We run endoscopic surgery workshops and preclinical trials at teaching hospitals, and we build the kit we bring. Surgeons keep asking for a way to operate through the mouth with both hands: a flexible endoscope with two steerable instrument arms at its tip, worked from a table console, so that one hand holds tissue while the other cuts with current. An assistant steers the scope and works a third instrument beside the camera. What breaks on the road, our own technicians have to fix.

It must go through our overtube, which has an 18 mm bore, with 850 mm of insertable length. The scope's tip should bend 100° up and down and 90° sideways, and each arm 70° every way. Each arm should hold 0.2 kg. We want two graspers and a knife with it, on the 2.4 mm instrument shafts we stock. A handle that's let go should stay where it is, and it must survive someone leaning on its end with 100 N. With the grips off, the console can't be wider than 550 mm, and one person lifts the whole set, so keep it under 9 kg. The scope is washed under water and leak-tested at 0.3 bar after every session. The console bolts to our table arm with four M6 screws in a 100 x 60 mm pattern. The tower takes a light prong 45 mm long, 7 mm across for the first 12 mm and 5 mm beyond, gives 5 V for the camera, and has 6 mm bore suction tubing and Luer water.

We need 25 a year, and parts should stay under €9,000 a set. We have a small workshop with machining, sheet metal, woodwork and printing, and the usual subcontractors for moulding, casting, springs, tubing, electronics and finishing.

## Design

**What the brief comes down to**

Three loads size the set:
- 0.2 kg at a grasper's jaws is 2 N. The jaws' tips stand 45 mm from the arm's first steering hinge, and 60 mm with the tool fed fully forward.
- 100 N on a grip's end, 421 mm from its pivot (431 mm when drawn back), is 42 to 43 N m.
- 0.3 bar inside every housing that goes under water.

The 18 mm overtube limits everything at the tip. The cost aim and 25 sets a year limit the tooling.

**1. Hands pull the wires, not motors**

Two arms with two bends, an elbow, feed, roll and a tool each make twelve driven axes. Geared motors with encoders at a few hundred euros apiece would take about half the budget, and add a controller that few technicians can mend on the road. So each handle pulls its arm's wires directly. The surgeon also keeps some feel. The price is wire stretch and sheath friction.

**2. Two arms side by side inside 18 mm**

Each arm is about 7.35 mm thick over its ribbed sleeve (7.1 before that is stretched over its braid), with its axis 3.9 mm from the scope's centre. Folded straight, the pair is about 15.2 mm wide. Straight arms would come at the tissue from beside the camera, with no angle between the tools. So each has an elbow of four hinges at 15°, two outward and two back, which moves the noses from 7.8 to 21.4 mm apart and keeps them parallel to the view.

The shaft is 15 mm outside and 12.5 mm inside. Three liners, sixteen wire sheaths, two light bundles, air, water and the camera cable fill about 46% of its bore, so they can shift as it bends.

**3. Pinned rings for both bends**

A slotted tube would have fewer pieces, but it twists and fatigues at these angles. Rings of stainless 304 on crossed pins carry twist and leave the middle open.
- Scope: 17 rings, 16 hinges, eight to each axis. Faces 2 mm apart let each hinge turn 2 x atan(1/7.05) = 16°.
- Arm: six steering hinges, three to each axis, stopping at 2 x atan(0.72/3) = 27°.

A braid keeps the rubber sleeves out of the gaps. The scope's sleeve is fluororubber; the arms' are silicone, which fills their thinner moulds.

**4. A drum matched to the arm**

The arm wires lie 2.1 mm off axis, so 80° takes 2.1 x 1.40 = 2.9 mm of wire. I allow a third of the drum's pull for stretch and friction, so the drum must wind 4.4 mm. Over a 25° swing of the handle that gives a radius of 10 mm.

Holding 0.2 kg takes 1.96 N x 45 / 2.1 = 42 N between two opposed wires, and 56 N at full feed. In the 0.35 mm strand, with about 0.07 mm² of metal, that is some 800 MPa, under half of what hard-drawn wire bears (about 1,800). Brazing softens its ends and every move bends it, so its life has to be tested. Behind the bending section the wires are 0.7 mm, to stretch less. The elbow needs up to about 18 N in its own wire.

**5. Handles that don't cross in a 550 mm console**

A ball joint would be simpler, but it leaves roll free and offers no axle for a drum. Each stick therefore swings in a ring, and the ring in a frame, on four 608 bearings, with a drum on each axis.

With parallel handles, a grip swings 178 mm inward. Leaving 100 mm between the grips' centres for the hands, and adding the 132 mm frames, makes 588 mm: too wide. I turn both front faces 27° outward instead. Fully inward, the grips' ends still stand about 270 mm apart, and the covers are 460 mm wide.

The stops are metal and close to the pivots:
- The ring's window catches a lowered stick at two edges, 44 mm apart along it: about 960 N each.
- Two more edges, 36 mm apart, catch a raised stick: about 1.2 kN each.
- A wedge behind the ring stops yaw. Its top lies 0.5 mm clear of a raised stick's tail, which would otherwise lift the whole ring against its bearings.

A spring at the tail carries most of the handle's weight, and an acetal clamp on each axis adds an adjustable drag, set to 1.2 N m.

**6. Tools that pass through the handle**

Each stick is a tube, so a tool runs through it from the grip, and on to the tip in a 2.8 mm channel. Its rod slides 25 mm and turns in an acetal block. The thumb lever's 15 mm arm and 30° of squeeze pull 2 x 15 x sin 15° = 7.8 mm of wire, enough to shut the jaws and then stretch the wire for grip.

The knife's core lies in one unbroken PTFE sheath, and its shuttle, slide and slide screw are plastic. A shoulder stops the needle 4 mm out.

**7. The assistant's steering body**

Two concentric knobs turn wire wheels of 7.5 mm radius. For 120° the wheel winds 15.7 mm and the rings need 5.85 x 2.09 = 12.3 mm; the rest is for stretch. A 20 N fingertip on the 58 mm knob puts about 77 N in a wire. Screw brakes with rubber rings are to hold both knobs, which has to be tried with the scope bent. Suction and air-water valves pull out for cleaning.

**8. Keeping water out of printed housings**

Moulds for the steering body, junction and connector can't be paid back at 25 a year, so these are sintered PA12, sealed with epoxy primer because the material is porous. Ten parts cross the two seams, and a rubber cord would have a joint at each. I use a 1 mm tongue in a 2 mm groove, filled with silicone sealant that runs round every part. At 0.3 bar the body's halves, about 6,800 mm² in outline, are pushed apart with at most 205 N, or 26 N for each of eight screws. For repair the seam is cut and sealed anew.

**Making it**

- Covers: ABS, vacuum-formed on cheap tools with 3° of draft on the front, then routed.
- Gimbals: aluminium 6061, milled from plate, for low mass.
- Chassis, cheeks, brackets: laser-cut and folded.
- Rings, valves, drums, fittings: turned, with cross holes drilled in jigs; the rings' lugs and inner wire guides are milled or wire-eroded.
- Grips: ABS tube on the knife, sintered PA12 on the grasper, each on a collar turned from glass-epoxy.
- Boots and sleeves: compression-moulded in simple tools.
- Jaws: metal injection moulded, then hardened. At 100 a year their mould has little work.
- Bought: bearings, camera module, torque coils, hoses, slit valves, O-rings, screws.

**Wires, tubes and leads**

Each arm's six sheaths and liner leave the junction in a 9 mm hose, potted at the console. Inside they lie in slack bows, long enough for the gimbal's whole swing. The supply cord carries light, air, water, suction and the 5 V leads to one connector.

**Assembly and service**

1. Seal camera, windows and nozzle into the head. Pin the arm rings, thread the wires, fit sleeves and noses, and bond the arms into the head.
2. Add scope rings, sleeve and shaft.
3. Divide the lines in the junction, build the steering body, and seal both.
4. Build the gimbals on the chassis; add the stand's cheeks, the front cover, boots and handles.
5. Bond the two arm hoses into the chassis, hook on the wires and set them to 20 N with arms straight and handles centred.
6. Fit the tools, close the hood, add the steering body's holder and the base, then leak-test.

Two screws free the hood for wire adjustment, once the holder's post, which blocks its way back, is unscrewed from under the base. One thumb screw frees a grip with its tool. For the road, both bare rods are swung fully inward, where they stand about 260 mm apart, and a 700 mm hook-and-loop strap, packed with the set (not in the model yet), is closed round the pair.

**Check against the brief**

- Overtube, 18 mm: met with the elbows folded. The scope's sleeve stretches to about 16.1 mm over its braid. Try the first one in the overtube.
- Insertable length, 850 mm: met, about 940 mm from face to strain boot.
- Scope bend, 100° and 90°: designed for 120° and 100°; to be tested, as it depends on wire stretch.
- Arm bend, 70°: designed for 80° unloaded; to be tested.
- 0.2 kg on each arm: to be tested up to about 30° of bend, and missed beyond it. The load takes 3.3 of the drum's 4.4 mm; 70° under it would need 2.6 + 3.3 = 5.9 mm, so a drum radius of at least 13.5 mm, more drag, and boots reshaped where the pitch drum would rub them at full yaw. Does the buyer want that?
- Released handle stays: to be tested. At worst, with a full load, the spring can leave 0.4 N m and the wires add up to 56 N x 10 mm = 0.56 N m, together 0.96 N m. With 0.6 N m of drag the handle could creep, so the clamps are set to 1.2 N m; a grip's end then takes about 3 N to move.
- 100 N on a grip: to be tested. If a raised stick's tail landed on the wedge, the two vertical-axis bearings would share about 1.4 kN of thrust, twice what a 608 should take (a quarter of its 1.37 kN static rating) and hard on the set screws that hold their axles. Caught in the ring's window, it leaves them about 100 N of thrust and, 77 mm apart, 43 N m / 77 mm = 560 N each sideways, well within that rating. A sideways lean is worse: the wedge, at best 32 mm from the axis, takes about 1.3 kN, and nearly 1.2 kN of it reaches the lower bearing. Touching nearer than 28 mm, it would overload that, so its faces must be relieved to bear only at their outer ends. The collar between grip and rod bends under up to 9 N m, which on its 266 mm³ is 33 MPa. That is near the strength of ABS, so it is glass-epoxy, several times as strong and still insulating.
- Console width, 550 mm: met with both bare rods swung fully inward and strapped, which leaves the covers' 460 mm as the width. Centred, the rods make it about 480 mm; without the strap they could swing fully outward, to about 640 mm, and miss.
- Mass, 9 kg: estimated at 7.5 kg (console and stand 6.3, scope 1.2); to be weighed.
- Washing and 0.3 bar: to be tested on every set.
- Instrument shafts, table arm, light, suction and water: met, built to the given sizes. The camera's plug and signal are to be tested on the tower.
- Two graspers and a knife: drawn, one grasper as the assistant's third instrument. Up to 2.7 mm thick in 2.8 mm channels, they have to be tried through the bent scope.
- Cutting current: to be tested; the knife's 0.4 mm of PTFE must withstand the generator's peak voltage.
- €9,000: not costed; every piece has to be priced before release. Hand drive, printed housings and formed covers serve it.
- 25 a year: not shown; the hours for a set have to be taken on the first one. Only the jaws need a costly mould, to be priced against milling them.

**Still open**

The model that follows doesn't have these changes yet.
- If the buyer wants 70° of bend under the full 0.2 kg: larger drums, with the drag and the boots to suit.
- The wedge's relieved faces.
- The strap for the road.

design.py (build123d, millimetres) builds the pieces and their assembly, and ends with product, the parts list, where each made piece names the folder of its shop programs. Part 1 of 4:

FILE: design.py
import math
from collections import defaultdict, namedtuple
from contextlib import contextmanager
from functools import cache

from build123d import *


def sin(a): return math.sin(math.radians(a))
def cos(a): return math.cos(math.radians(a))
def tan(a): return math.tan(math.radians(a))


X, Y, Z = Vector(1, 0, 0), Vector(0, 1, 0), Vector(0, 0, 1)
GRIP_SIDE = Plane((0, 0, 0), x_dir=Z, z_dir=-X)  # sketches in (z, y)
THREAD = {1.6: 0.35, 2: 0.4, 3: 0.5, 4: 0.7, 5: 0.8, 14: 1}
GLUE = 0.05  # play in a bonded seat
DOWEL, DOWEL_TIGHT, DOWEL_FREE = 2, 1.98, 2.05  # a clocking pin and its two holes

# Console covers: x across, y to the rear, z above the table
WIDTH, BOTTOM, TOP, RIM_Y = 460, 95, 335, 10
SPLAY, PROW_R, CREASE_Z, LEAN, DRAFT, EDGE_R, CORNER_R = 27, 112, 271, 12, 3, 10, 16
BOOT_X, BOOT_Y, BOOT_Z, BOOT_D, BOOT_HOLE = 137, -66, 198, 132, 126
PROW_Y = BOOT_Y - BOOT_X * tan(SPLAY) + PROW_R / cos(SPLAY)
WINDOW_X, WINDOW_LOW, WINDOW_HIGH, WINDOW_ARCH, SEAM_Z, SEAM_W = 203, 126, 297, 317, 146, 1.5
HOOD_TOP_Z, HOOD_REAR, HOOD_SLOPE, HOOD_FOOT, HOOD_TAPER = 318, (160, 138), 26, (120, 103), 5
HOOD_TOP_Y = HOOD_REAR[0] - (HOOD_TOP_Z - HOOD_REAR[1]) * tan(HOOD_SLOPE)
HOOD_FALL = math.degrees(math.atan2(TOP - HOOD_TOP_Z, HOOD_TOP_Y - RIM_Y))
BEZEL_WALL, FASCIA_WALL, HOOD_WALL, FASCIA_LAP = 3.05, 2.6, 2.7, 3  # what the sheets thin to
FASCIA_IN = BEZEL_WALL + 0.15

# Stand and chassis
BASE_X, BASE_Y, BASE_T, BASE_BOLTS = 85, (-80, 178), 6, [(x, y) for x in (-50, 50) for y in (70, 130)]
CHEEK_X, CHEEK_TOP, CHEEK_T, CHEEK_FLANGE, CHEEK_HALF, CHEEK_HOLES = 42, 93, 3, 24, (26, 52), ((24, 7), (66, 10))
STAND_X, FOOT_Y, SPACER_Y, SPACER_D, SPACER_SLOT = 28, 14, 42, 12, 14
POST_AT, POST_D, POST_TOP, POST_FLAT, POST_SOCKET, POST_DOWEL_R, CONSOLE_TURN = (-72, 165), 12, 268, 4.5, 20, 4.2, 39
CHASSIS_Z, CHASSIS_T, CHASSIS_BEND, WALL_Y, WALL_X, LIP = 110, 5, 7.5, 108, 55, 32
HOSE_X, HOSE_Z, HOOD_SCREW_X, HOOD_SCREW_AT = 22, 190, 40, 20
WALL_TOP = HOOD_REAR[1] + (HOOD_REAR[0] - HOOD_WALL / cos(HOOD_SLOPE) - WALL_Y) / tan(HOOD_SLOPE)

# Gimbals, about their centres
PIVOT_DEPTH, PIVOT_RISE, DROOP, SWING, GIMBAL_T, BAR = 35, 3, 5, 25, 26, 10
HUB_X, HUB_Z, RING_X, RING_Z, FRAME_X, FRAME_Z, FRAME_ROOM = 22, 15, 33, 31, 66, 42, 1
FRAME_FOOT = BOOT_Z + PIVOT_RISE - CHASSIS_Z - CHASSIS_T
LEG_X = FRAME_X - BAR / 2
COVER_POSTS = [(x, z) for x in (-LEG_X, LEG_X) for z in (37, -55)]
COVER_POST_L = PIVOT_DEPTH - GIMBAL_T / 2 - FASCIA_IN - FASCIA_WALL - 0.1
JOURNAL, BEARING_D, BEARING_W, INNER_RING, SHANK, AXLE_COLLAR, AXLE_ROOM = 8, 22, 7, 12.5, 20.5, 11, 17  # ball bearing 608
BEARING_SEAT, AXLE_FIT = BEARING_D - 0.01, JOURNAL - 0.025  # N7 outside; the axle slips in, with retaining compound
SET_AT, FLAT = 16, 0.5
PLATE_T, PLATE_SCREW, PLATE_REACH, PLATE_HALF = 2, 17, 40, 25
DRUM_R, DRUM_RIM, DRUM_Z, WIRE_Z, BARREL_D, BARREL_ANGLE = 10, 23, (5.2, 12.2), 8.7, 2.5, 45  # DRUM_R: to the middle of the wire
ADJUSTER_L, ADJUSTER_HEAD, ADJUSTER_OUT, SHEATH_SEAT = 16, 4, 9, 1.5
CLAMP, CLAMP_BORE, CLAMP_SLIT, CLAMP_SCREW_X, CLAMP_FEET, WAVE_GAP = (42, 24, 9), 16, 3, 14.5, ((-16, -7), (-16, 7)), 0.8
HOOK_AT, HOOK_REACH, EYE_AT, EYE_HIGH, ANCHOR_D = (-9, 3), 17, (-9, 50), 7, 4  # the balance spring's anchors, on the stick's cap and on the chassis
BALANCE_D, BALANCE_WIRE, BALANCE_COILS, BALANCE_FREE = 11, 0.9, 30, 37
STOP_X, STOP_Y, STOP_SCREW_X = 32, 36, 22

# Sticks and handles: z from the gimbal's centre toward the surgeon, y up
STICK_D, STICK_BORE, STICK_Z, CHAMBER_D, CHAMBER_Z = 24, 16, (-30, 90), 19, 57
CAP_D, CAP_T, CAP_DOWEL_R, GUIDE_TUBE_D, EDGE = 27, 10, 10, 4, 0.3
FUNNEL_D, FUNNEL_Z, FUNNEL_SEAT, SLIT_Z, SLIT_D, SLIT_L = 17, 44, 51, 48, 6, 4  # the funnel and its slit valve
SLIDER_Z, SLIDER_D, SLIDER_RING_Z, ANCHOR_Z, DRAG_Z, LATCH_Z, ELBOW_PULL, ELBOW_WIRE_R = (42, 71), (31, 64, 44, 36), 67, 46, 53, 64, 5, 7
BLOCK_Z, BLOCK_X, BLOCK_H, BLOCK_NECK, BLOCK_SET, KNOB_Z, LOCK_L = (92, 117), (-41, 49), 40, 36, 81, 104.5, 45
BOSS_X, BOSS_D, BOSS_H = 25, 15, 10
ROD_D, ROD_BORE, ROD_END, FEED, COLLAR_L = 12, 4, 249, (-10, 15), 8
COLLAR_Z = CHAMBER_Z + FEED[1]
GRIP_Z, GRIP_D, GRIP_BORE, GRIP_END, GRIP_FLAT, GRIP_CUT = 233, 24, 16, 417, 10.5, (264, 395)
TOOL_SCREW_Z, TOOL_FLAT, POTTED_Z, STALK_D, STALK_END = 224, 8.5, 262, 7, 276
THUMB_Z, PLUG_Z, BUTTON_Z, THUMB_PULL, NEEDLE_OUT, NEEDLE_STROKE = (286, 340), 293, 328, 8, 4, 5.5
SHUTTLE_Z, SHUTTLE_FLAT, SHUTTLE_RING_Z, KEY_W, END_ROD, PLUG_SHANK = (278, 347), 7.3, 343.5, 8, 1.5, 16
LEVER_AT, LEVER_T, LEVER_PLAY, SQUEEZE, FINGER_RING, THUMB_RING = (292, -15), 7, 0.6, 30, (314, -54), (392, -34)
LEVER_ARM, LEVER_STOP, LEVER_STOP_ANGLE, NIPPLE_D, SQUEEZED = 15, 11, 10, 4, 1.6  # SQUEEZED: the friction ring's 2 mm cord as fitted
NIPPLE_AT = (LEVER_AT[0] - LEVER_ARM * sin(SQUEEZE / 2), LEVER_AT[1] + LEVER_ARM * cos(SQUEEZE / 2))
LIMIT_AT = (LEVER_AT[0] + LEVER_STOP * cos(LEVER_STOP_ANGLE), LEVER_AT[1] + LEVER_STOP * sin(LEVER_STOP_ANGLE))

# Scope and arms: z forward from the head's shoulder, y up
SHAFT_D, CORE_D, CORE_BORE, SLEEVE_D, CHANNEL, LINER_D = 15, 13.3, 12.5, 15.7, 2.8, 3.2
Ring = namedtuple("Ring", "d bore face lug inner split pin wire_r wire_hole")  # face: from the pin to the ring's end; inner, split: the inner lug's two sides
SCOPE = Ring(14.1, CORE_BORE, 1.0, 0.9, 6.25, 6.62, 0.8, 5.85, 0.6)
ARM = Ring(6, LINER_D, 0.72, 0.65, 2.3, 2.64, 0.6, 2.1, 0.4)
LUG_PLAY, PIN_PLAY, PIN_HEAD, GUIDE_R, TIE_ANGLE = 0.03, 0.05, 0.08, 0.7, 67.5
KEY_D, KEY_L, SOCKET_KEY_Z, RING_KEY, LENS_KEY_Z = 0.8, 1, 4, (225, -2), 10.7  # pins that clock the arms, the front ring and the camera
LINER = LINER_D - 0.1
BRAID, SLEEVE_WAIST, SLEEVE_BORE, BINDING_L = 0.04, 15.45, 13.8, 3  # the sleeves' bores are stretched over the braids
SCOPE_HINGES, SCOPE_PITCH, END_RING, GUIDE_L, UP_DOWN, LEFT_RIGHT = 16, 6.5, 14, 4.5, 120, 100
FIRST_HINGE = -END_RING - (SCOPE_HINGES - 1) * SCOPE_PITCH
HEAD_D, HEAD_L, NOTCH_Z, NOTCH_R, SEAT_Z, SPIGOT_L, SPIGOT_BORE, RING_SEAT = 15, 12.5, 7, 3.55, 1, 4, 12.7, 13.4
ARM_AT, LIGHT_AT, LENS_Y, NOZZLE_Y, THIRD_Y = (3.9, -0.5), (3.3, 4.9), 4.6, 1.7, -4.7
LIGHT_D, LIGHT_L, LENS_D, LENS_L, NOZZLE_D, CAMERA_BOARD = 2.2, 1.5, 3.4, 7, 1.2, (14, 3, 0.8)
LENS_LIP, BUNDLE_HOLE, HEAD_LINER_Z = 0.3, 1.6, 5
ROOT_Z, ELBOW, ELBOW_PITCH, LINK_PITCH, ARM_PITCH = 11, 15, 4, 9.5, 3.6
ARM_PITCHES = [ELBOW_PITCH, LINK_PITCH, ELBOW_PITCH] + [ARM_PITCH] * 6
ARM_BENDS = [ELBOW, ELBOW, -ELBOW, -ELBOW] + [0] * 6
AXIS_HINGES, TAKE_UP = 3, 0.33  # an arm's hinges on each axis, and the share of the drum's pull that wire and sheath take up
ARM_RATIO = (1 - TAKE_UP) * DRUM_R / (AXIS_HINGES * ARM.wire_r)  # a hinge's angle to the handle's
ARM_D, ARM_WAIST, ARM_BORE, LAND, ARM_BINDING_L = 7.1, 6.9, 5.8, 1.1, 1.6
NOSE_Z, NOSE_L, NOSE_D, NOSE_SEAT_L, NOSE_LINER_Z, NOSE_SCREW, NOSE_SCREW_L, WIRE_SEAT = 2.4, 12, (7, 4.2), 3.5, 6.5, 1.9, 1.8, 1.8
SLEEVE_ENDS = (NOTCH_Z - ROOT_Z + 0.1, NOSE_Z - 0.05)  # from the arm's first hinge, and from its last

# Tools: z forward from the jaw pin
TOOL_D, CLEVIS_D, CLEVIS_L, CLEVIS_SLOT, SLOT_L, COIL_SEAT, COIL_BORE = 2.4, 2.6, 8.5, 1.6, 5, 1.5, 1.6
CORE_WIRE, CORE_WAY = 0.8, 0.9  # the core strand, and the bore that it runs in: 1 mm of lost motion over all the bends
JAW_L, JAW_OPEN, JAW_TEETH, TANG, TANG_ANGLE, TANG_T, LINK, LINK_T, EYE_R, PULL_T, PULL_L = 8, 62, 5, 1.6, 19, 0.4, 2.1, 0.3, 0.58, 0.6, 6.5
JAW_PIN, LINK_PIN, PULL_PIN_L = 0.6, 0.5, 1.52
GRASPER_OUT, GRASPER_ROLL, THIRD_Z, THIRD_FEED, KNIFE_OUT, NEEDLE_D, GUIDE_LEN = 4.8, -15, 41, 8, 8, 0.6, 5
NEEDLE_STOP, NEEDLE_REAR = -4.3, -7.3  # the shank's shoulder and its end, from the sheath's tip
GUIDE_TIP, CRIMP_Z, CRIMP_D = -0.5, (-3.5, -2), (1.3, 2.2)  # the guide's face, and its two grooves with the sheath in them
TOOL_REAR = FEED[1] + 0.5  # how far into each arm a tool's limp shaft is drawn as a piece; it runs on unbroken as a cable

# Sealed seams of the junction and the steering body
TONGUE, TONGUE_IN, SEALANT, RIM_HIGH = 1, 1.9, 0.5, 2.5  # TONGUE_IN: from the outside to its middle; SEALANT: the gap all round it
GROOVE, GROOVE_DEEP, SPIGOT_D, SCREW_HOLE = TONGUE + 2 * SEALANT, TONGUE + SEALANT, 4.2, 2.5
WELL_D, SEAT_PLAY, VALVE_HOLE, PORT_HOLE, SWITCH_HOLE = SPIGOT_D + 2 * SEALANT, 0.2, 11.2, 8.2, 9.1

# Junction: z along the shaft toward the tip, y up
JUNCTION_L, JUNCTION_R, JUNCTION_PORTS, PORT_ANGLE = 62, 13, ((-32, 23), (-49, 18)), 45
JUNCTION_SCREWS, SCREW_SEAT, JUNCTION_BOSS = ((-12, 16), (-58, 14.4), (-21, -9.6), (-41, -9.6)), 3.5, 6.8
HOSE_D, HOSE_BORE, CORD_D, CORD_BORE = 9, 7, 12, 9.5
FERRULE_D, FERRULE_IN, FERRULE_OUT, HOSE_FERRULE_D, HOSE_FERRULE_IN, SHAFT_BOOT_L, CORD_BOOT_L = 18, 8, 8, 11, 6, 22, 40

# Steering body: z up its grip, y along the knobs' axis, valves toward -x
BODY_LEAN, BODY_WALL, BODY_TOP, NECK_Z, NECK_D, NECK_BORE = 27, 2.5, 36, (-112, -130), 28, 14
BODY_ROWS = [(-24, -31, 19, 40, 12), (-38, -20, 18, 36, 12), (-56, -16.5, 16.5, 34, 12), (-74, -15, 15, 32, 12), (-93, -14.5, 14.5, 30, 13), (NECK_Z[0], -14, 14, 28, 13.9)]  # z, x from, x to, width, corner
BODY_SCREWS = ((-21, 23), (6, 26), (-25, -24), (15.2, -28), (11, -85), (-15.7, -81.7), (-10.4, -116), (10.4, -116))
FRAME_SCREWS, FRAME_Y, FRAME_END, FRAME_HIGH = (16, -36), -5, -50, 18.6
WHEEL_R, WHEEL_Y, WHEEL_L, KNOB_STOP_R, RL_D, UD_D, AXLE_D, AXLE_Y = 7.5, (0, 8), 8.8, 7.5, 6, 10, 3, (-10, 59)
BUSH_Y, BRAKE_Y, UD_Y, RL_Y, KNOB_T, UD_KNOB, RL_KNOB, SEAL_Y = 13, 22, 29, 38.5, 9, 58, 42, 21
PIN_HOLE, PIN_DEPTH, PIN_SLOT, BUSH_THREAD, BUSH_FLAT, AXLE_FLAT, WASHER_T, DISC_T, INNER_SEAL_Y = 2.98, 3.2, 3, 14, 6, 1.1, 1, 3, 25
LEAD_IN, LEAD_IN_ANGLE = 1.2, 20  # for an O-ring, to ISO 3601-2
BRAKED, FREED, LEVER_PIN_R, DISC_PIN_R, DISC_D, DISC_SLOT = 1.5, 1.9, 16, 8, 25, 2.4  # the brakes' 2 mm rubber cord when on and when off
LEVER_TURN, KNOB_TURN = (round(360 * (FREED - BRAKED) / THREAD[d]) for d in (BUSH_THREAD, AXLE_D))
BUSH_END, WASHER_Y, AXLE_THREAD_Y, DISC_Y = UD_Y - 0.4, UD_Y - BRAKED - WASHER_T, RL_Y + KNOB_T + 0.4, RL_Y + KNOB_T + BRAKED
VALVE_Z, VALVE_STROKE, VALVE_RIM, COLLAR_TOP, VALVE_TOP = (8, -12), 3, 3, 4.5, 17.5
VALVE_BORE, VALVE_SEAT, VALVE_CHAMBER, VALVE_FLOOR, VALVE_END, VALVE_PLUG = 6, -13.5, 8.3, -17.9, -19.3, 9.5
AIR_PORT, UPPER_PORT, LOWER_PORT, CHECK_D, CHECK_Y = -4.1, -10.9, -16.6, 2.2, (3.6, 7.3)
PISTON_SEALS, PISTON_GROOVE, PISTON_WAIST, PISTON_STEM, VENT = (-5.85, -12.75), 4.2, (-11.7, -7.3), 4, 2
SPRING_D, SPRING_WIRE, SPRING_L, SPRING_FREE, FLUID_TUBE, SUCTION_TUBE = 9.6, 0.7, 8.5, 16, 1.6, 2.4
SWITCHES = (((-12, 0, BODY_TOP), Z), ((BODY_ROWS[0][2], 0, 16), X))
PORT, PORT_L, CAP_H = Plane((-4, 0, -104), x_dir=Y, z_dir=Z - X), 36, 9
PORT_LINER_Z, PORT_SUCTION_Z = -22, -19.5  # from the branch's end
CORD_BOSS, CORD_BOSS_L = Plane((-8, -10, -14), x_dir=Z, z_dir=X - Y), 34
SPOOL_AT, SPOOL_Z, SPOOL_PULL, STEM_D, CLIP_Z = (14, 36), -20, 8, 7, -47

# Connector: z from the cord to the light prong, y up
PLUG_D, PLUG_L, SOCKET_Z, SOCKET_D, SOCKET_TOP, BOARD_Y, BOARD_D, BOARD_T, SOCKET_SCREW_R = 36, 100, 58, 46, 22, 12, 33, 1.6, 20
NIPPLE_Z, PRONG_D, PRONG_L, WINDOW_D, WINDOW_T, AIR_Y = 24, 5, 45, 4, 2, -9
BOARD_FLAT, NECK_TOP, SOCKET_NECK, BAYONET = 15, SOCKET_TOP + 10, 34, (0, 150)

# Where things stand on the table
CONSOLE = Pos(-9, -247) * Rot(0, 0, CONSOLE_TURN)
TIP = Plane((-219, -742, SLEEVE_D / 2), x_dir=(sin(44), cos(44), 0), z_dir=(cos(44), -sin(44), 0)).location
JUNCTION = Plane((-437, -24, JUNCTION_R), x_dir=(-sin(26), -cos(26), 0), z_dir=(-cos(26), sin(26), 0)).location
HOSE_CORNER = (JUNCTION * Pos(0, 0, -123)).position
BODY = Pos(HOSE_CORNER) * Rot(0, BODY_LEAN, 0) * Pos(0, 0, 402)
CONNECTOR = Plane((-150, 70, PLUG_D / 2), x_dir=Y, z_dir=X).location
POST = Pos((CONSOLE * Pos(*POST_AT)).position)
HOLDER = Pos(POST.position + Z * POST_TOP)
CRADLE = HOLDER.inverse() * BODY * Pos(0, 0, NECK_Z[0] - 9)


def turned(points, edge=EDGE):
    """The half section of a turned piece from (diameter, z); outer corners are broken by edge, or by a third number (negative: a radius)."""
    spots = [Vector(p[0] / 2, p[1]) for p in points]
    sense = math.copysign(1, sum(a.cross(b).Z for a, b in zip(spots, spots[1:] + spots[:1])))
    outline, rounds = [], []
    for k, (spot, point) in enumerate(zip(spots, points)):
        back, on = (spots[k - 1] - spot).normalized(), (spots[(k + 1) % len(spots)] - spot).normalized()
        size = point[2] if len(point) > 2 else edge * (spot.X > 0 and on.cross(back).Z * sense > 0.99)
        outline += [spot + back * size, spot + on * size] if size > 0 else [spot]
        rounds += [(spot, -size)] * (size < 0)
    with BuildSketch(Plane.XZ) as section:
        with BuildLine():
            Polyline(*outline, close=True)
        make_face()
        for spot, radius in rounds:
            fillet(section.vertices().sort_by_distance(spot)[0], radius)
    return section.sketch


def rod(d, start, end, mode=Mode.ADD):
    way = Vector(end) - Vector(start)
    add(Solid.make_cylinder(d / 2, way.length, Plane(start, z_dir=way)), mode=mode)


def hole(d, start, end):
    rod(d, start, end, Mode.SUBTRACT)


def tapped(d, start, way, depth):
    """A blind tapped hole, with its core drilled three pitches deeper."""
    hole(d, start, Vector(start) + Vector(way) * depth)
    hole(d - THREAD[d], start, Vector(start) + Vector(way) * (depth + 3 * THREAD[d]))


def block(x, y, z, mode=Mode.ADD):
    add(Solid.make_box(x[1] - x[0], y[1] - y[0], z[1] - z[0], Plane((x[0], y[0], z[0]))), mode=mode)


def stop_slot(radius, pin, first, last, play=0.1):
    """An arc slot whose ends a pin meets at these two angles."""
    short = math.degrees(play / radius)
    with BuildSketch() as slot:
        with BuildLine(mode=Mode.PRIVATE):
            arc = CenterArc((0, 0), radius, first + short, last - first - 2 * short)
        SlotArc(arc, pin + 2 * play)
    return slot.sketch


def spot(place, *point):
    return (place * Pos(*point)).position


def heading(place, way):
    return spot(place, *way) - place.position


def polar(r, angle):
    return r * cos(angle), r * sin(angle)


def toward(origin, way):
    return Plane(origin, z_dir=way).location


class Run:
    """The centre line of a hose: straights between corners, joined by arcs. Its stations carry the first one's x along without twist."""

    def __init__(self, start, corners, end):
        points = [start.position, *(Vector(c) for c, _ in corners), Vector(end)]
        self.edges, self.stations, self.bends = [], [Plane(start)], []
        for (_, radius), corner, beyond in zip(corners, points[1:], points[2:]):
            last, out = self.stations[-1], (beyond - corner).normalized()
            angle, normal = last.z_dir.get_angle(out), last.z_dir.cross(out).normalized()
            straight = (corner - last.origin).length - radius * tan(angle / 2)
            self.feed(straight)
            first, steps = self.stations[-1], 2 * math.ceil(angle / 50)
            centre = first.origin + normal.cross(first.z_dir) * radius
            for k in range(1, steps + 1):
                turn = lambda v: v.rotate(Axis((0, 0, 0), normal), angle * k / steps)
                self.stations.append(Plane(centre + turn(first.origin - centre), x_dir=turn(first.x_dir), z_dir=turn(first.z_dir)))
            self.edges.append(Edge.make_three_point_arc(first.origin, self.stations[-1 - steps // 2].origin, self.stations[-1].origin))
            self.bends.append((straight, angle, radius, normal, first.z_dir))
        self.tail = (points[-1] - self.stations[-1].origin).length
        self.feed(self.tail)

    def feed(self, length):
        last = self.stations[-1]
        self.stations.append(Plane(last.origin + last.z_dir * length, x_dir=last.x_dir, z_dir=last.z_dir))
        self.edges.append(Edge.make_line(last.origin, self.stations[-1].origin))


def backward(place, z, y=0):
    return place * Pos(0, y, z) * Rot(0, 180, 0)


def junction_port(k):
    """A port for an arm's hose: z out of the junction."""
    z, y = JUNCTION_PORTS[k]
    return Plane((0, y, z), x_dir=X, z_dir=(0, sin(PORT_ANGLE), -cos(PORT_ANGLE))).location


def hose_outlet(side):
    return Plane((side * HOSE_X, WALL_Y - CHASSIS_T, HOSE_Z), x_dir=X, z_dir=Y).location


@cache
def shaft_run(overlap=0):
    """From the rear ring back to the junction."""
    corners = [(spot(TIP, 0, 0, -268), 400), ((-537, -340, SLEEVE_D / 2), 300), (spot(JUNCTION, 0, 0, 120), 42)]
    return Run(backward(TIP, FIRST_HINGE - END_RING + overlap), corners, spot(JUNCTION, 0, 0, 2 - FERRULE_IN))


@cache
def steering_run():
    return Run(backward(JUNCTION, FERRULE_IN - 2 - JUNCTION_L), [(HOSE_CORNER, 85)], spot(BODY, 0, 0, NECK_Z[1] + FERRULE_IN - 2))


@cache
def arm_run(side):
    start, outlet = JUNCTION * junction_port(side < 0) * Pos(0, 0, 2 - HOSE_FERRULE_IN), CONSOLE * hose_outlet(side)
    rise = (HOSE_Z - start.position.Z) / sin(PORT_ANGLE)
    return Run(start, [(spot(start, 0, 0, rise), 80), (spot(outlet, 0, 0, 86), 60)], outlet.position)


@cache
def cord_run():
    start = BODY * CORD_BOSS.location * Pos(0, 0, CORD_BOSS_L - 8)
    corners = [(spot(start, 0, 0, 92), 50), ((2, -88, 322), 36), ((-50, 0, 135), 80), ((-205, -52, 125), 80), ((-290, -78, 3), 36), ((-290, 70, PLUG_D / 2), 45)]
    return Run(start, corners, spot(CONNECTOR, 0, 0, 8))


def hose(run, d, bore):
    with BuildPart() as part:
        with BuildSketch(run.stations[0]):
            Circle(d / 2)
            Circle(bore / 2, mode=Mode.SUBTRACT)
        sweep(path=Wire(run.edges))
    return part.part


# ---- Covers and stand

def front_y(x, z, inset=0):
    """How far forward the V-shaped front stands."""
    r = PROW_R - inset - max(0, z - CREASE_Z) * tan(LEAN)
    return PROW_Y - (math.sqrt(r * r - x * x) if abs(x) < r * sin(SPLAY) else r / cos(SPLAY) - abs(x) * tan(SPLAY))


@cache
def front_body(inset):
    """Two faces turned outward and a round prow, leaning back above the crease."""
    r, crease, high, wing = PROW_R - inset, CREASE_Z - inset * tan(LEAN / 2), TOP + 30, 260
    with BuildSketch(Plane.XZ) as side:
        Polygon((0, 0), (r, 0), (r, crease), (r - (high - crease) * tan(LEAN), high), (0, high), align=None)
        fillet(side.vertices().sort_by_distance((r, crease))[0], 30 - inset)
    left, right = (Pos(0, PROW_Y) * Rot(0, 0, s * SPLAY - 90) * side.sketch for s in (-1, 1))
    with BuildPart() as part:
        revolve(left, Axis((0, PROW_Y, 0), Z), 2 * SPLAY)
        extrude(left, wing, dir=(-cos(SPLAY), sin(SPLAY), 0))
        extrude(right, wing, dir=(cos(SPLAY), sin(SPLAY), 0))
        with BuildSketch():
            Polygon((0, PROW_Y), *((s * wing * cos(SPLAY), PROW_Y + wing * sin(SPLAY)) for s in (1, -1)), align=None)
        extrude(amount=high)
    return part.part


@cache
def bezel_body(inset):
    behind = 30
    grown = behind * tan(DRAFT) - inset
    with BuildPart() as part:
        with BuildSketch(Plane.XZ.offset(-RIM_Y - behind)):
            with Locations((0, (TOP + BOTTOM) / 2)):
                RectangleRounded(WIDTH + 2 * grown, TOP - BOTTOM + 2 * grown, CORNER_R + grown)
        extrude(amount=175, taper=DRAFT)
        add(front_body(inset), mode=Mode.INTERSECT)
        rim = [e for f in part.faces() if abs(f.normal_at().Y + sin(DRAFT)) < 0.005 for e in f.edges()]
        fillet([e for e in rim if sum(e.is_same(o) for o in rim) == 1 and e.center().Y < RIM_Y + behind - 1], EDGE_R - inset)
    return part.part


def window():
    with BuildSketch(Plane.XZ) as outline:
        with BuildLine():
            Polyline((-WINDOW_X, WINDOW_HIGH), (-WINDOW_X, WINDOW_LOW), (WINDOW_X, WINDOW_LOW), (WINDOW_X, WINDOW_HIGH))
            ThreePointArc((WINDOW_X, WINDOW_HIGH), (0, WINDOW_ARCH), (-WINDOW_X, WINDOW_HIGH))
        make_face()
        fillet(outline.vertices().group_by(Axis.Y)[0], 20)
        fillet(outline.vertices().group_by(Axis.Y)[-1], 8)
    return outline.sketch


def face_place(side):
    """The centre of a boot, on the front: -y toward the surgeon."""
    return Pos(side * BOOT_X, BOOT_Y, BOOT_Z) * Rot(0, 0, side * SPLAY)


def gimbal_place(side):
    return face_place(side) * Pos(0, PIVOT_DEPTH, PIVOT_RISE)


def lip_place(x):
    """A hood screw's place on the chassis's lip: z out through the hood."""
    return Pos(x, WALL_Y, WALL_TOP) * Rot(HOOD_SLOPE - 90, 0, 0) * Pos(0, -HOOD_SCREW_AT)


def spacer_slots(y, fall):
    """Open toward the rim, so that a cover comes off while the stand stays on; square to the cover's top"""
    with BuildSketch(Pos(0, y, BOTTOM + 4) * Rot(-fall, 0, 0)) as slots:
        with Locations((-STAND_X, -y), (STAND_X, -y)):
            SlotCenterToCenter(2 * abs(y), SPACER_SLOT, rotation=90)
    return slots.sketch


def make_bezel():
    with BuildPart() as part:
        add(bezel_body(0))
        add(bezel_body(BEZEL_WALL), mode=Mode.SUBTRACT)
        split(bisect_by=Plane.XZ.offset(-RIM_Y))
        extrude(window(), 200, mode=Mode.SUBTRACT)
        extrude(spacer_slots(-SPACER_Y, -DRAFT), 20, both=True, mode=Mode.SUBTRACT)
        for side in (-1, 1):
            ends = [(side * x, front_y(x, SEAM_Z, 1)) for x in (WINDOW_X - 3, WIDTH / 2 - 3)]
            with BuildSketch(Plane.XY.offset(SEAM_Z)):  # the seam above the chin
                Polygon(*(ends + [(x, y - 10) for x, y in ends[::-1]])[::side], align=None)
            extrude(amount=SEAM_W / 2, both=True, mode=Mode.SUBTRACT)
    return part.part


def make_fascia():
    with BuildPart() as part:
        add(front_body(FASCIA_IN))
        add(front_body(FASCIA_IN + FASCIA_WALL), mode=Mode.SUBTRACT)
        block((-WINDOW_X - FASCIA_LAP, WINDOW_X + FASCIA_LAP), (-200, 0), (WINDOW_LOW - FASCIA_LAP, WINDOW_ARCH + FASCIA_LAP), Mode.INTERSECT)
        for side in (-1, 1):
            hole(BOOT_HOLE, spot(face_place(side), 0, -5, 0), spot(face_place(side), 0, 15, 0))
    return part.part


@cache
def hood_body(inset):
    top, front = (HOOD_TOP_Y, HOOD_TOP_Z), RIM_Y - 30
    past_rim = lambda p, z: (front, z + (z - p[1]) * (RIM_Y - front) / (p[0] - RIM_Y))
    with BuildPart() as part:
        with BuildSketch(Plane.YZ) as side:
            Polygon(past_rim(HOOD_FOOT, BOTTOM), HOOD_FOOT, HOOD_REAR, top, past_rim(top, TOP), align=None)
            fillet(side.vertices().filter_by(lambda v: v.X > RIM_Y), 28)
            if inset:
                offset(amount=-inset, kind=Kind.INTERSECTION)
        extrude(amount=WIDTH, both=True)
        with BuildSketch():
            half = WIDTH / 2 - inset / cos(HOOD_TAPER)
            Polygon(*((s * (half - (y - RIM_Y) * tan(HOOD_TAPER)), y) for s, y in ((1, -40), (1, 200), (-1, 200), (-1, -40))), align=None)
        extrude(amount=TOP + 50, mode=Mode.INTERSECT)
        fillet([e for f in part.faces() if abs(f.normal_at().X) > 0.9 for e in f.edges() if e.center().Y > front + 5], CORNER_R - inset)
    return part.part


def make_hood():
    with BuildPart() as part:
        add(hood_body(0))
        add(hood_body(HOOD_WALL), mode=Mode.SUBTRACT)
        split(bisect_by=Plane.XZ.offset(-RIM_Y - 0.5), keep=Keep.BOTTOM)
        extrude(spacer_slots(SPACER_Y, HOOD_FALL), 20, both=True, mode=Mode.SUBTRACT)
        for side in (-1, 1):
            hole(HOSE_FERRULE_D + 3, spot(hose_outlet(side), 0, 0, 0), spot(hose_outlet(side), 0, 0, 50))
            hole(4.5, spot(lip_place(side * HOOD_SCREW_X), 0, 0, -1), spot(lip_place(side * HOOD_SCREW_X), 0, 0, 5))
    return part.part


def make_cover_post():
    with BuildPart() as part:
        revolve(turned([(0, 0), (12, 0), (12, COVER_POST_L), (4, COVER_POST_L, 0), (4, 5.5), (4 - THREAD[4], 5.5, 0), (4 - THREAD[4], 2.5), (0, 2.5)]))
    return part.part


def boot_line():
    """The middle of the boot's folds, as (radius, height above the fascia); the inner ones are shallow, to clear the pitch drum."""
    folds, inner, outer = 7, STICK_D / 2 + 2, BOOT_HOLE / 2 - 2
    return [(inner + (outer - inner) * k / (folds + 1), 0 if k in (0, folds + 1) else (6.5 if k < folds - 1 else 4.5, -9 if k == folds else -2)[k % 2]) for k in range(folds + 2)]


def make_boot():
    wall = 1.6
    with BuildPart() as part:
        with BuildSketch(Plane.XZ):
            with BuildLine(mode=Mode.PRIVATE) as folds:
                FilletPolyline(*boot_line(), radius=1.8)
            add(Face(folds.wire().offset_2d(wall / 2)))
        revolve()
        revolve(turned([(BOOT_HOLE - 6, 3, -1.4), (BOOT_D, 3, -2.5), (BOOT_D, 0.1, 0), (BOOT_HOLE, 0.1), (BOOT_HOLE, -FASCIA_WALL - 0.1), (BOOT_HOLE + 3, -FASCIA_WALL - 0.1, 0), (BOOT_HOLE - 1, -6), (BOOT_HOLE - 6, -6, 0)]))
        revolve(turned([(STICK_D - 1, -2), (STICK_D + 6, -2), (STICK_D + 6, 5), (STICK_D - 1, 5)], 0.5))
    return part.part


def base_outline():
    with BuildSketch() as outline:
        with Locations((0, sum(BASE_Y) / 2)):
            RectangleRounded(2 * BASE_X, BASE_Y[1] - BASE_Y[0], 14)
        with Locations(*BASE_BOLTS):  # M6, into the table's arm
            Circle(3.3, mode=Mode.SUBTRACT)
    return outline.sketch


def base_screws():
    return [(x, y) for x in (-STAND_X, STAND_X) for y in (-FOOT_Y, FOOT_Y)]


def post_dowel():
    """Where the dowel that clocks the post stands in the base."""
    return Vector(POST_AT) + Vector(polar(POST_DOWEL_R, -CONSOLE_TURN))


def make_base():
    with BuildPart() as part:
        extrude(base_outline(), BASE_T)
        with Locations(*(Pos(x, y) * Rot(180, 0, 0) for x, y in [*base_screws(), POST_AT])):
            CounterSinkHole(2.75, 5.6, counter_sink_angle=90)
        hole(DOWEL_FREE, post_dowel() + Z * BASE_T, post_dowel() + Z * (BASE_T - 2.6))
    return part.part


def make_cheek():
    """Stands on z = 0 with its web at x = 0 and its flanges toward -x."""
    high, bend, (low_half, top_half) = CHEEK_TOP - BASE_T, 2 * CHEEK_T, CHEEK_HALF
    with BuildPart() as part:
        with BuildSketch(Plane.XZ):
            with Locations((-CHEEK_FLANGE, high / 2)):
                RectangleRounded(2 * CHEEK_FLANGE, high, bend)
                RectangleRounded(2 * CHEEK_FLANGE - bend, high - bend, CHEEK_T, mode=Mode.SUBTRACT)
        extrude(amount=top_half, both=True)
        with BuildSketch(Plane.YZ):
            edge = [(low_half, 0), (low_half, bend), (top_half, high - bend), (top_half, high)]
            Polygon(*edge, *((-y, z) for y, z in edge[::-1]), align=None)
        extrude(amount=-CHEEK_FLANGE, mode=Mode.INTERSECT)
        for z, d in CHEEK_HOLES:
            hole(d, (1, 0, z - BASE_T), (-5, 0, z - BASE_T))
        for side in (-1, 1):
            hole(5.5, (STAND_X - CHEEK_X, side * FOOT_Y, 0), (STAND_X - CHEEK_X, side * FOOT_Y, CHEEK_T))
            hole(5.5, (STAND_X - CHEEK_X, side * SPACER_Y, high), (STAND_X - CHEEK_X, side * SPACER_Y, high - CHEEK_T))
    return part.part


def make_spacer():
    with BuildPart() as part:
        revolve(turned([(5.5, 0), (SPACER_D, 0), (SPACER_D, CHASSIS_Z - CHEEK_TOP), (5.5, CHASSIS_Z - CHEEK_TOP)]))
    return part.part


def make_post():
    """A dowel clocks its foot, and a flat keys the holder"""
    with BuildPart() as part:
        high = POST_TOP - BASE_T
        revolve(turned([(0, high), (POST_D, high, 0.8), (POST_D, 0), (5, 0, 0), (5, 12), (5 - THREAD[5], 12, 0), (5 - THREAD[5], 15), (0, 15)]))
        block((POST_FLAT, POST_D), (-POST_D, POST_D), (high - POST_SOCKET - 1, high), Mode.SUBTRACT)
        hole(DOWEL_TIGHT, X * POST_DOWEL_R, (POST_DOWEL_R, 0, 4.5))
    return part.part


def chassis_floor():
    """The floor as far as its bend, with the holes for the gimbals' legs."""
    half = [spot(gimbal_place(1), x, y, 0) for x, y in ((-FRAME_X - 6, -16), (FRAME_X + 6, -16), (FRAME_X + 6, 20))]
    half = [(p.X, p.Y) for p in half] + [(WALL_X, 70), (WALL_X, WALL_Y - CHASSIS_T - CHASSIS_BEND)]
    with BuildSketch() as floor:
        Polygon(*half, *((-x, y) for x, y in half[::-1]), align=None)
        fillet(floor.vertices().filter_by(lambda v: v.Y < 80), 8)
        with Locations(*((p.X, p.Y) for side in (-1, 1) for x in (-LEG_X, LEG_X) for p in [spot(gimbal_place(side), x, 0, 0)])):
            Circle(2.75, mode=Mode.SUBTRACT)
    return floor.sketch


def make_chassis():
    t, r, top = CHASSIS_T, CHASSIS_BEND, WALL_TOP - CHASSIS_Z
    lip = Vector(-sin(HOOD_SLOPE), cos(HOOD_SLOPE))
    outer = [Vector(WALL_Y, 0), Vector(WALL_Y, top), Vector(WALL_Y, top) + lip * LIP]
    inner = [outer[2] - Vector(lip.Y, -lip.X) * t, Vector(WALL_Y - t, top - t * tan(HOOD_SLOPE / 2)), Vector(WALL_Y - t, t), Vector(WALL_Y - 2 * t - r, t), Vector(WALL_Y - 2 * t - r, 0)]
    with BuildPart() as part:
        extrude(chassis_floor(), t)
        with BuildSketch(Plane.YZ) as wall:
            Polygon(*outer, *inner, align=None)
            for corner, radius in ((outer[0], t + r), (outer[1], t + r), (inner[1], r), (inner[2], r)):
                fillet(wall.vertices().sort_by_distance(corner)[0], radius)
        extrude(amount=WALL_X, both=True)
        down = Pos(0, 0, -CHASSIS_Z)
        for side in (-1, 1):
            hole(HOSE_FERRULE_D + 0.2, spot(down * hose_outlet(side), 0, 0, 0), spot(down * hose_outlet(side), 0, 0, t))
            hole(4, spot(down * lip_place(side * HOOD_SCREW_X), 0, 0, 0), spot(down * lip_place(side * HOOD_SCREW_X), 0, 0, -t))
            hole(ANCHOR_D, spot(down * gimbal_place(side), *EYE_AT, -FRAME_FOOT), spot(down * gimbal_place(side), *EYE_AT, -FRAME_FOOT - t))
            for y in (-SPACER_Y, SPACER_Y):
                hole(5, (side * STAND_X, y, 0), (side * STAND_X, y, t))
    return part.part


# ---- Gimbals

def axle_faces():
    """The four outer faces that carry a bearing, z outward: yaw drum, yaw friction, pitch drum, pitch friction."""
    return [Pos(0, 0, FRAME_Z), Pos(0, 0, -FRAME_Z) * Rot(0, 180, 0), Pos(RING_X) * Rot(0, 90, 0), Pos(-RING_X) * Rot(0, -90, 0)]


def bearing_seats(faces):
    """Two seats; the sheath plate is screwed on beside the first, the friction clamp beside the second."""
    for face in faces:
        hole(BEARING_SEAT, face.position, spot(face, 0, 0, -BEARING_W))
        hole(AXLE_ROOM, face.position, spot(face, 0, 0, -BAR))
    for x in (-PLATE_SCREW, PLATE_SCREW):
        tapped(3, spot(faces[0], x, 0, 0), heading(faces[0], -Z), 7)
    for x, y in CLAMP_FEET:
        hole(3, spot(faces[1], x, y, 0), spot(faces[1], x, y, -BAR))


def axle_holes(faces):
    """Reamed holes for two axles, each with a set screw from the rear."""
    for face in faces:
        hole(JOURNAL, spot(face, 0, 0, -BAR - FRAME_ROOM), spot(face, 0, 0, -SHANK - 2))
        hole(4, spot(face, 0, 0, -SET_AT), spot(face, 0, GIMBAL_T, -SET_AT))


def stop_screws():
    return [toward((x, STOP_Y, BAR / 2 - FRAME_Z), Y) for x in (-STOP_SCREW_X, STOP_SCREW_X)]


def make_gimbal_frame():
    with BuildPart() as part:
        with BuildSketch(Plane.XZ) as outline:
            with Locations((0, (FRAME_Z - FRAME_FOOT) / 2)):
                Rectangle(2 * FRAME_X, FRAME_Z + FRAME_FOOT)
            fillet(outline.vertices().group_by(Axis.Y)[-1], 4)
            RectangleRounded(2 * (FRAME_X - BAR), 2 * (FRAME_Z - BAR), 7, mode=Mode.SUBTRACT)
            with Locations((0, -FRAME_Z - FRAME_FOOT / 2)):
                RectangleRounded(2 * (FRAME_X - BAR), FRAME_FOOT, 7, mode=Mode.SUBTRACT)
        extrude(amount=GIMBAL_T / 2, both=True)
        bearing_seats(axle_faces()[:2])
        for x in (-LEG_X, LEG_X):
            tapped(5, (x, 0, -FRAME_FOOT), Z, 13)
        for place in stop_screws():
            tapped(5, spot(place, 0, 0, GIMBAL_T / 2 - STOP_Y), -Y, 14)
        for x, z in COVER_POSTS:
            hole(4.5, (x, -GIMBAL_T, z), (x, GIMBAL_T, z))
    return part.part


def make_gimbal_ring():
    """The edges of its window stop the stick both ways. It is milled from both faces; each pocket leaves a lip at the far face, for the raised stick."""
    lip = 2.5  # thin enough to clear the hub's corners
    down, up = ((STICK_D / 2 + GIMBAL_T / 2 * sin(a)) / cos(a) for a in (SWING + DROOP, SWING - DROOP))
    with BuildPart() as part:
        with BuildSketch(Plane.XZ):
            RectangleRounded(2 * RING_X, 2 * RING_Z, 6)
        extrude(amount=GIMBAL_T / 2, both=True)
        for way in (-1, 1):
            with BuildSketch(Plane.XZ.offset(-way * GIMBAL_T / 2)):
                with Locations((0, way * (down - up) / 2)):
                    RectangleRounded(2 * (RING_X - BAR), down + up, 3.5)
            extrude(amount=way * (GIMBAL_T - lip), mode=Mode.SUBTRACT)
        bearing_seats(axle_faces()[2:])
        axle_holes(axle_faces()[:2])
    return part.part


def make_gimbal_hub():
    with BuildPart() as part:
        with BuildSketch(Plane.XZ):
            RectangleRounded(2 * HUB_X, 2 * HUB_Z, 5)
            Circle((STICK_D + GLUE) / 2, mode=Mode.SUBTRACT)
        extrude(amount=GIMBAL_T / 2, both=True)
        axle_holes([Rot(-DROOP, 0, 0) * face for face in axle_faces()[2:]])
        hole(PIN_HOLE, Z * 0, Z * HUB_Z)  # for the pin that sets and clocks the stick
    return part.part

def make_stop_block():
    """Its wedge stops the ring's swing both ways; its top stays 0.5 mm clear of the stick's cap when the handle is raised."""
    top = (STICK_Z[0] - CAP_T + EDGE) * sin(SWING - DROOP) - CAP_D / 2 * cos(SWING - DROOP) - 0.5
    nose = GIMBAL_T / 2 / cos(SWING)
    with BuildPart() as part:
        block((-STOP_X, STOP_X), (GIMBAL_T / 2, STOP_Y), (-FRAME_Z, BAR - FRAME_Z))
        with BuildSketch(Plane.XY.offset(BAR - FRAME_Z)):
            Polygon((0, nose), (STOP_X, nose + STOP_X * tan(SWING)), (STOP_X, STOP_Y), (-STOP_X, STOP_Y), (-STOP_X, nose + STOP_X * tan(SWING)), align=None)
        extrude(amount=top + FRAME_Z - BAR)
        for place in stop_screws():
            hole(5.5, place.position, spot(place, 0, 0, -STOP_Y))
    return part.part


def axle_flat(z):
    block((-JOURNAL, JOURNAL), (JOURNAL / 2 - FLAT, JOURNAL), (z - 2.5, z + 2.5), Mode.SUBTRACT)


def axle_shank():
    """A slip fit in the bearing and in the hub or ring, so that no pressing force goes through the balls."""
    return [(0, -SHANK), (AXLE_FIT, -SHANK), (AXLE_FIT, 0), (AXLE_COLLAR, 0, 0.1)]


def make_drum_axle():
    low, top = DRUM_Z
    with BuildPart() as part:
        revolve(turned(axle_shank() + [(AXLE_COLLAR, low, 0.1), (AXLE_FIT, low), (AXLE_FIT, top), (0, top)]))
        axle_flat(-SET_AT)
        axle_flat(WIRE_Z)
    return part.part


def make_friction_axle():
    with BuildPart() as part:
        revolve(turned(axle_shank() + [(AXLE_COLLAR, 0.5), (CLAMP_BORE, 0.5), (CLAMP_BORE, CLAMP[2], 0.6), (0, CLAMP[2])]))
        axle_flat(-SET_AT)
    return part.part


def make_friction_clamp():
    """Grips the friction axle's head. Its screw, on a wave washer, sets the drag (1.2 N m at 114 N) and takes up wear."""
    length, width, thick = CLAMP
    with BuildPart() as part:
        with BuildSketch():
            RectangleRounded(length, width, 2)
            Circle(CLAMP_BORE / 2, mode=Mode.SUBTRACT)
            Rectangle(length, CLAMP_SLIT, align=(Align.MIN, Align.CENTER), mode=Mode.SUBTRACT)
            with Locations(*CLAMP_FEET):
                Circle(1.7, mode=Mode.SUBTRACT)
        extrude(amount=thick)
        for d, y in ((4.5, width), (4, -width)):
            hole(d, (CLAMP_SCREW_X, 0, thick / 2), (CLAMP_SCREW_X, y, thick / 2))
    return part.part


def make_drum():
    """Stands on the axle's collar; each wire ends in a barrel nipple. A full swing of the handle winds on what a full bend of the arm takes."""
    (low, top), floor, rim, barrel_r = DRUM_Z, 2 * DRUM_R - WIRE, DRUM_RIM, DRUM_R - BARREL_D / 2
    with BuildPart() as part:
        revolve(turned([(JOURNAL, low), (rim, low), *seal_groove(rim, floor, WIRE_Z, 1), (rim, top), (JOURNAL, top)]))
        hole(4, (0, 0, WIRE_Z), (0, rim, WIRE_Z))
        for angle in (-BARREL_ANGLE, 180 + BARREL_ANGLE):
            hole(BARREL_D, (*polar(barrel_r, angle), low), (*polar(barrel_r, angle), top))
    return part.part


def balance_ends():
    """The axes of the balance spring's two anchors, about the gimbal's centre."""
    return spot(Rot(DROOP + 90, 0, 0), *HOOK_AT, STICK_Z[0] - CAP_T - HOOK_REACH), Vector(*EYE_AT, EYE_HIGH - FRAME_FOOT)


BALANCE_L = round((balance_ends()[0] - balance_ends()[1]).length - ANCHOR_D - BALANCE_WIRE, 1)


def make_balance_spring():
    """Pulls the stick's tail down with 10 N at 56 mm, against the handle's 0.55 N m; its eye screws up and down to trim it."""
    return tube(BALANCE_D, BALANCE_D - 2 * BALANCE_WIRE, 0, BALANCE_L)


def sheath_plate_flat(reach):
    with BuildSketch() as outline:
        with Locations((0, (reach - GIMBAL_T / 2) / 2)):
            Rectangle(2 * PLATE_HALF, reach + GIMBAL_T / 2)
        fillet(outline.vertices().group_by(Axis.Y)[0], 6)
        Circle(AXLE_ROOM / 2, mode=Mode.SUBTRACT)
        with Locations((-PLATE_SCREW, 0), (PLATE_SCREW, 0)):
            Circle(1.7, mode=Mode.SUBTRACT)
    return outline.sketch


def flange(reach, t, half, high):
    """A flange bent up at the end of a plate, with an inside radius of one thickness."""
    with BuildPart() as part:
        with BuildSketch(Plane.YZ) as section:
            Polygon((reach - 2 * t, 0), (reach + t, 0), (reach + t, high), (reach, high), (reach, t), (reach - 2 * t, t), align=None)
            fillet(section.vertices().sort_by_distance((reach + t, 0))[0], 2 * t)
            fillet(section.vertices().sort_by_distance((reach, t))[0], t)
        extrude(amount=half, both=True)
    return part.part


def make_sheath_plate():
    with BuildPart() as part:
        extrude(sheath_plate_flat(PLATE_REACH - PLATE_T), PLATE_T)
        add(flange(PLATE_REACH, PLATE_T, PLATE_HALF, WIRE_Z + 6))
        hole(5, (0, PLATE_REACH, WIRE_Z), (0, PLATE_REACH + PLATE_T, WIRE_Z))  # for the key of the drum's screw
        for x in (-DRUM_R, DRUM_R):
            hole(4, (x, PLATE_REACH, WIRE_Z), (x, PLATE_REACH + PLATE_T, WIRE_Z))
    return part.part


def make_adjuster():
    """Seats a wire's sheath in its head, at z = 0, and tensions the wire."""
    with BuildPart() as part:
        revolve(turned([(SHEATH_SEAT, 0, 0), (7, 0), (7, ADJUSTER_HEAD), (4, ADJUSTER_HEAD), (4, ADJUSTER_L, 0.45), (1.5, ADJUSTER_L, 0), (1.5, 6), (0.85, 6, 0), (0.85, 4, 0), (SHEATH_SEAT, 4)]))
        for side in (-1, 1):
            block(sorted((side * 3, side * 5)), (-4, 4), (0, ADJUSTER_HEAD), Mode.SUBTRACT)
    return part.part


# ---- Sticks and handles

def make_stick():
    rear, front = STICK_Z
    with BuildPart() as part:
        revolve(turned([(STICK_BORE, rear), (STICK_D, rear, 0.5), (STICK_D, front, 0.5), (CHAMBER_D, front), (CHAMBER_D, CHAMBER_Z), (FUNNEL_D, CHAMBER_Z, 0), (FUNNEL_D, FUNNEL_SEAT), (STICK_BORE, FUNNEL_SEAT, 0)]))
        with BuildSketch(Plane.XZ):  # the two slots' ends stop the elbow slider
            with Locations((0, ANCHOR_Z - ELBOW_PULL / 2)):
                SlotOverall(ELBOW_PULL + 3, 3.2, rotation=90)
        extrude(amount=STICK_D, both=True, mode=Mode.SUBTRACT)
        hole(3.05, Y * 0, Y * STICK_D)  # for the hub's pin and the cap's dowel
        hole(DOWEL_FREE, (CAP_DOWEL_R, 0, rear), (CAP_DOWEL_R, 0, rear + 4))
        hole(3.1, (-STICK_D, 0, BLOCK_SET), (STICK_D, 0, BLOCK_SET))  # the block's two screws stand in it
    return part.part


def make_stick_cap():
    with BuildPart() as part:
        revolve(turned([(GUIDE_TUBE_D + GLUE, -CAP_T, 0), (CAP_D, -CAP_T), (CAP_D, 6), (STICK_D + GLUE, 6), (STICK_D + GLUE, 0), (GUIDE_TUBE_D + GLUE, 0, 0)]))
        for d, x, y in ((4, 0, -ELBOW_WIRE_R), (2, 0, ELBOW_WIRE_R), (ANCHOR_D, *HOOK_AT)):  # opening wire, closing wire, balance spring
            hole(d, (x, y, -CAP_T), (x, y, 0))
        hole(DOWEL_TIGHT, X * CAP_DOWEL_R, (CAP_DOWEL_R, 0, -4))
    return part.part


def make_guide_tube():
    """Takes the liner's end, and keeps the tool's coil from buckling in the stick"""
    return tube(GUIDE_TUBE_D, LINER_D, STICK_Z[0] - CAP_T, SLIT_Z)


def make_funnel():
    """Leads a tool to the slit valve on the guide tube, and holds the end of the elbow's closing wire"""
    seat, mouth = SLIT_Z + SLIT_L, FUNNEL_D - 1
    with BuildPart() as part:
        revolve(turned([(GUIDE_TUBE_D + GLUE, FUNNEL_Z, 0), (8.5, FUNNEL_Z), (8.5, FUNNEL_SEAT), (FUNNEL_D - GLUE, FUNNEL_SEAT), (FUNNEL_D - GLUE, CHAMBER_Z, 0), (mouth, CHAMBER_Z, 0), (SLIT_D + GLUE, seat), (SLIT_D + GLUE, SLIT_Z), (GUIDE_TUBE_D + GLUE, SLIT_Z, 0)]))
        hole(0.8, (0, ELBOW_WIRE_R, FUNNEL_Z), (0, ELBOW_WIRE_R, CHAMBER_Z))
    return part.part


def make_elbow_slider():
    (rear, front), (neck, rim, hub, seat) = SLIDER_Z, SLIDER_D
    with BuildPart() as part:
        revolve(turned([(STICK_D + 0.08, rear), (neck, rear), (neck, 49), (rim, 49, -1.5), (rim, 58, -3), (hub, 58), (hub, SLIDER_RING_Z), (seat, SLIDER_RING_Z), (seat, front), (STICK_D + 0.08, front)], 0.5))
        hole(3, (0, neck, ANCHOR_Z), (0, -neck, ANCHOR_Z))
        hole(3, (0, 0, LATCH_Z), (0, hub, LATCH_Z))
        hole(4, (rim, 0, DRAG_Z), (-rim, 0, DRAG_Z))
    return part.part


def make_slider_ring():
    """The black fluted ring at the slider's front."""
    with BuildPart() as part:
        with BuildSketch(Plane.XY.offset(SLIDER_RING_Z)):
            Circle(SLIDER_D[2] / 2 + 1)
            with PolarLocations(SLIDER_D[2] / 2 + 2, 16, 11.25):
                Circle(2.5, mode=Mode.SUBTRACT)
            Circle((SLIDER_D[3] + GLUE) / 2, mode=Mode.SUBTRACT)
        extrude(amount=SLIDER_Z[1] - SLIDER_RING_Z)
    return part.part


def make_wire_anchor():
    """Its recess takes the opening wire's nipple, or the closing wire's sheath"""
    with BuildPart() as part:
        revolve(turned([(0, 5), (3 - GLUE, 5), (3 - GLUE, 15.4), (0, 15.4)], 0.2))
        hole(0.8, (0, -2, ELBOW_WIRE_R), (0, 2, ELBOW_WIRE_R))
        hole(SHEATH_SEAT, (0, 0.5, ELBOW_WIRE_R), (0, 2, ELBOW_WIRE_R))
    return part.part


def make_block():
    (rear, front), (near, far) = BLOCK_Z, BLOCK_X
    with BuildPart() as part:
        with BuildSketch(Plane.XY.offset(rear)) as outline:
            with BuildLine():
                corners = [(near + 8, -BLOCK_H / 2), (far - 8, -BLOCK_H / 2), (far - 8, BLOCK_H / 2), (near + 8, BLOCK_H / 2)]
                Line(*corners[:2])
                ThreePointArc(corners[1], (far, 0), corners[2])
                Line(*corners[2:])
                ThreePointArc(corners[3], (near, 0), corners[0])
            make_face()
            fillet(outline.vertices(), 6)
        extrude(amount=front - rear)
        rod(BLOCK_NECK, (0, 0, SLIDER_Z[1]), (0, 0, rear))
        rod(BOSS_D, (BOSS_X, 0, front), (BOSS_X, 0, front + BOSS_H))
        hole(STICK_D + GLUE, (0, 0, SLIDER_Z[1]), (0, 0, STICK_Z[1]))
        hole(ROD_D + 0.1, (0, 0, STICK_Z[1]), (0, 0, front))
        hole(5, (0, 0, KNOB_Z), (18, 0, KNOB_Z))
        hole(5.5, (18, 0, KNOB_Z), (far, 0, KNOB_Z))
        hole(3, (BLOCK_NECK, 0, BLOCK_SET), (-BLOCK_NECK, 0, BLOCK_SET))
    return part.part


def make_rod():
    """Its bore leads a tool to the funnel."""
    with BuildPart() as part:
        revolve(turned([(ROD_BORE, COLLAR_Z + 2, 0), (ROD_D, COLLAR_Z + 2), (ROD_D, ROD_END), (ROD_BORE, ROD_END, 0)]))
        hole(3, Z * TOOL_SCREW_Z, (ROD_D, 0, TOOL_SCREW_Z))
    return part.part


def make_rod_collar():
    """Stops the feed both ways"""
    with BuildPart() as part:
        revolve(turned([(ROD_BORE, 0, 0), (CHAMBER_D - 0.2, 0), (CHAMBER_D - 0.2, COLLAR_L), (ROD_D + GLUE, COLLAR_L), (ROD_D + GLUE, 2), (ROD_BORE, 2, 0)]))
    return part.part


def make_grip_collar():
    """The tool's shaft is potted in its stalk. With the thumb screw eased, grip, collar and tool draw off the rod together."""
    front, step, bore = GRIP_Z - 17, ROD_END + 3, TOOL_D + GLUE
    with BuildPart() as part:
        revolve(turned([(ROD_D + 0.1, front), (19, front, 1), (19, GRIP_Z), (GRIP_BORE - GLUE, GRIP_Z), (GRIP_BORE - GLUE, step), (STALK_D, step), (STALK_D, STALK_END), (bore, STALK_END, 0), (bore, ROD_END, 0), (ROD_D + 0.1, ROD_END)]))
        block((TOOL_FLAT, GRIP_D), (-GRIP_D, GRIP_D), (TOOL_SCREW_Z - 4, TOOL_SCREW_Z + 4), Mode.SUBTRACT)  # the screw's seat and slot
        with BuildSketch(GRIP_SIDE):
            SlotCenterPoint((front, 0), (TOOL_SCREW_Z, 0), 3.2)
        extrude(amount=-GRIP_D, mode=Mode.SUBTRACT)
    return part.part


def make_knife_grip():
    with BuildPart() as part:
        revolve(turned([(GRIP_BORE, GRIP_Z), (GRIP_D, GRIP_Z, -2.5), (GRIP_D, GRIP_END), (GRIP_BORE, GRIP_END)]))
        block((-GRIP_D, GRIP_D), (GRIP_FLAT, GRIP_D), GRIP_CUT, Mode.SUBTRACT)
        with BuildSketch(Plane.XZ):
            with Locations((0, (PLUG_Z + BUTTON_Z + THUMB_PULL) / 2)):
                SlotOverall(BUTTON_Z - PLUG_Z + THUMB_PULL + KEY_W, KEY_W + 0.2, rotation=90)
        extrude(amount=-GRIP_D, mode=Mode.SUBTRACT)
    return part.part


def make_grip_cap():
    with BuildPart() as part:
        revolve(turned([(1.5, -8, 0), (GRIP_BORE - GLUE, -8), (GRIP_BORE - GLUE, 0), (27, 0), (27, 4, -1.5), (1.5, 4, 0)]))  # its hole vents the room behind the shuttle
    return part.part


def make_thumb_slide():
    """Its key runs in the grip's slot, stops at the slot's ends, and is screwed down on the shuttle."""
    with BuildPart() as part:
        with BuildSketch(Plane.XZ.offset(-GRIP_FLAT - 0.1)):
            with Locations((0, sum(THUMB_Z) / 2)):
                RectangleRounded(11, THUMB_Z[1] - THUMB_Z[0], 3)
        extrude(amount=-6)
        with BuildSketch(Plane.XZ.offset(-SHUTTLE_FLAT)):
            with Locations((0, (PLUG_Z + BUTTON_Z) / 2)):
                SlotCenterToCenter(BUTTON_Z - PLUG_Z, KEY_W, rotation=90)
        extrude(amount=SHUTTLE_FLAT - GRIP_FLAT - 0.1)
        block((-5.5, 5.5), (GRIP_FLAT + 1, GRIP_FLAT + 10), (312, 318))
        for d, z in ((5.2, PLUG_Z), (3.2, BUTTON_Z)):
            hole(d, (0, 0, z), (0, GRIP_D, z))
    return part.part


def make_shuttle():
    """Insulates the end rod of the needle's wire, which the plug's tip clamps in its bore. Its O-ring drags with 4 N"""
    (front, rear), bore, d = SHUTTLE_Z, END_ROD + 0.1, GRIP_BORE - 0.2
    with BuildPart() as part:
        revolve(turned([(0, PLUG_Z + 4), (bore, PLUG_Z + 4), (bore, front, 0), (d, front), *seal_groove(d, GRIP_BORE - 1.8, SHUTTLE_RING_Z, 1.3), (d, rear), (0, rear)], 0.5))
        with BuildSketch(Plane.XZ.offset(-SHUTTLE_FLAT)):
            SlotCenterPoint((0, (PLUG_Z + BUTTON_Z) / 2), (0, PLUG_Z), KEY_W + 2)
        extrude(amount=-1, mode=Mode.SUBTRACT)
        hole(5, (0, GRIP_D, PLUG_Z), (0, -1, PLUG_Z))
        hole(5 - THREAD[5], (0, 0, PLUG_Z), (0, -3.5, PLUG_Z))
        hole(3, (0, -GRIP_D, BUTTON_Z), (0, GRIP_D, BUTTON_Z))
    return part.part
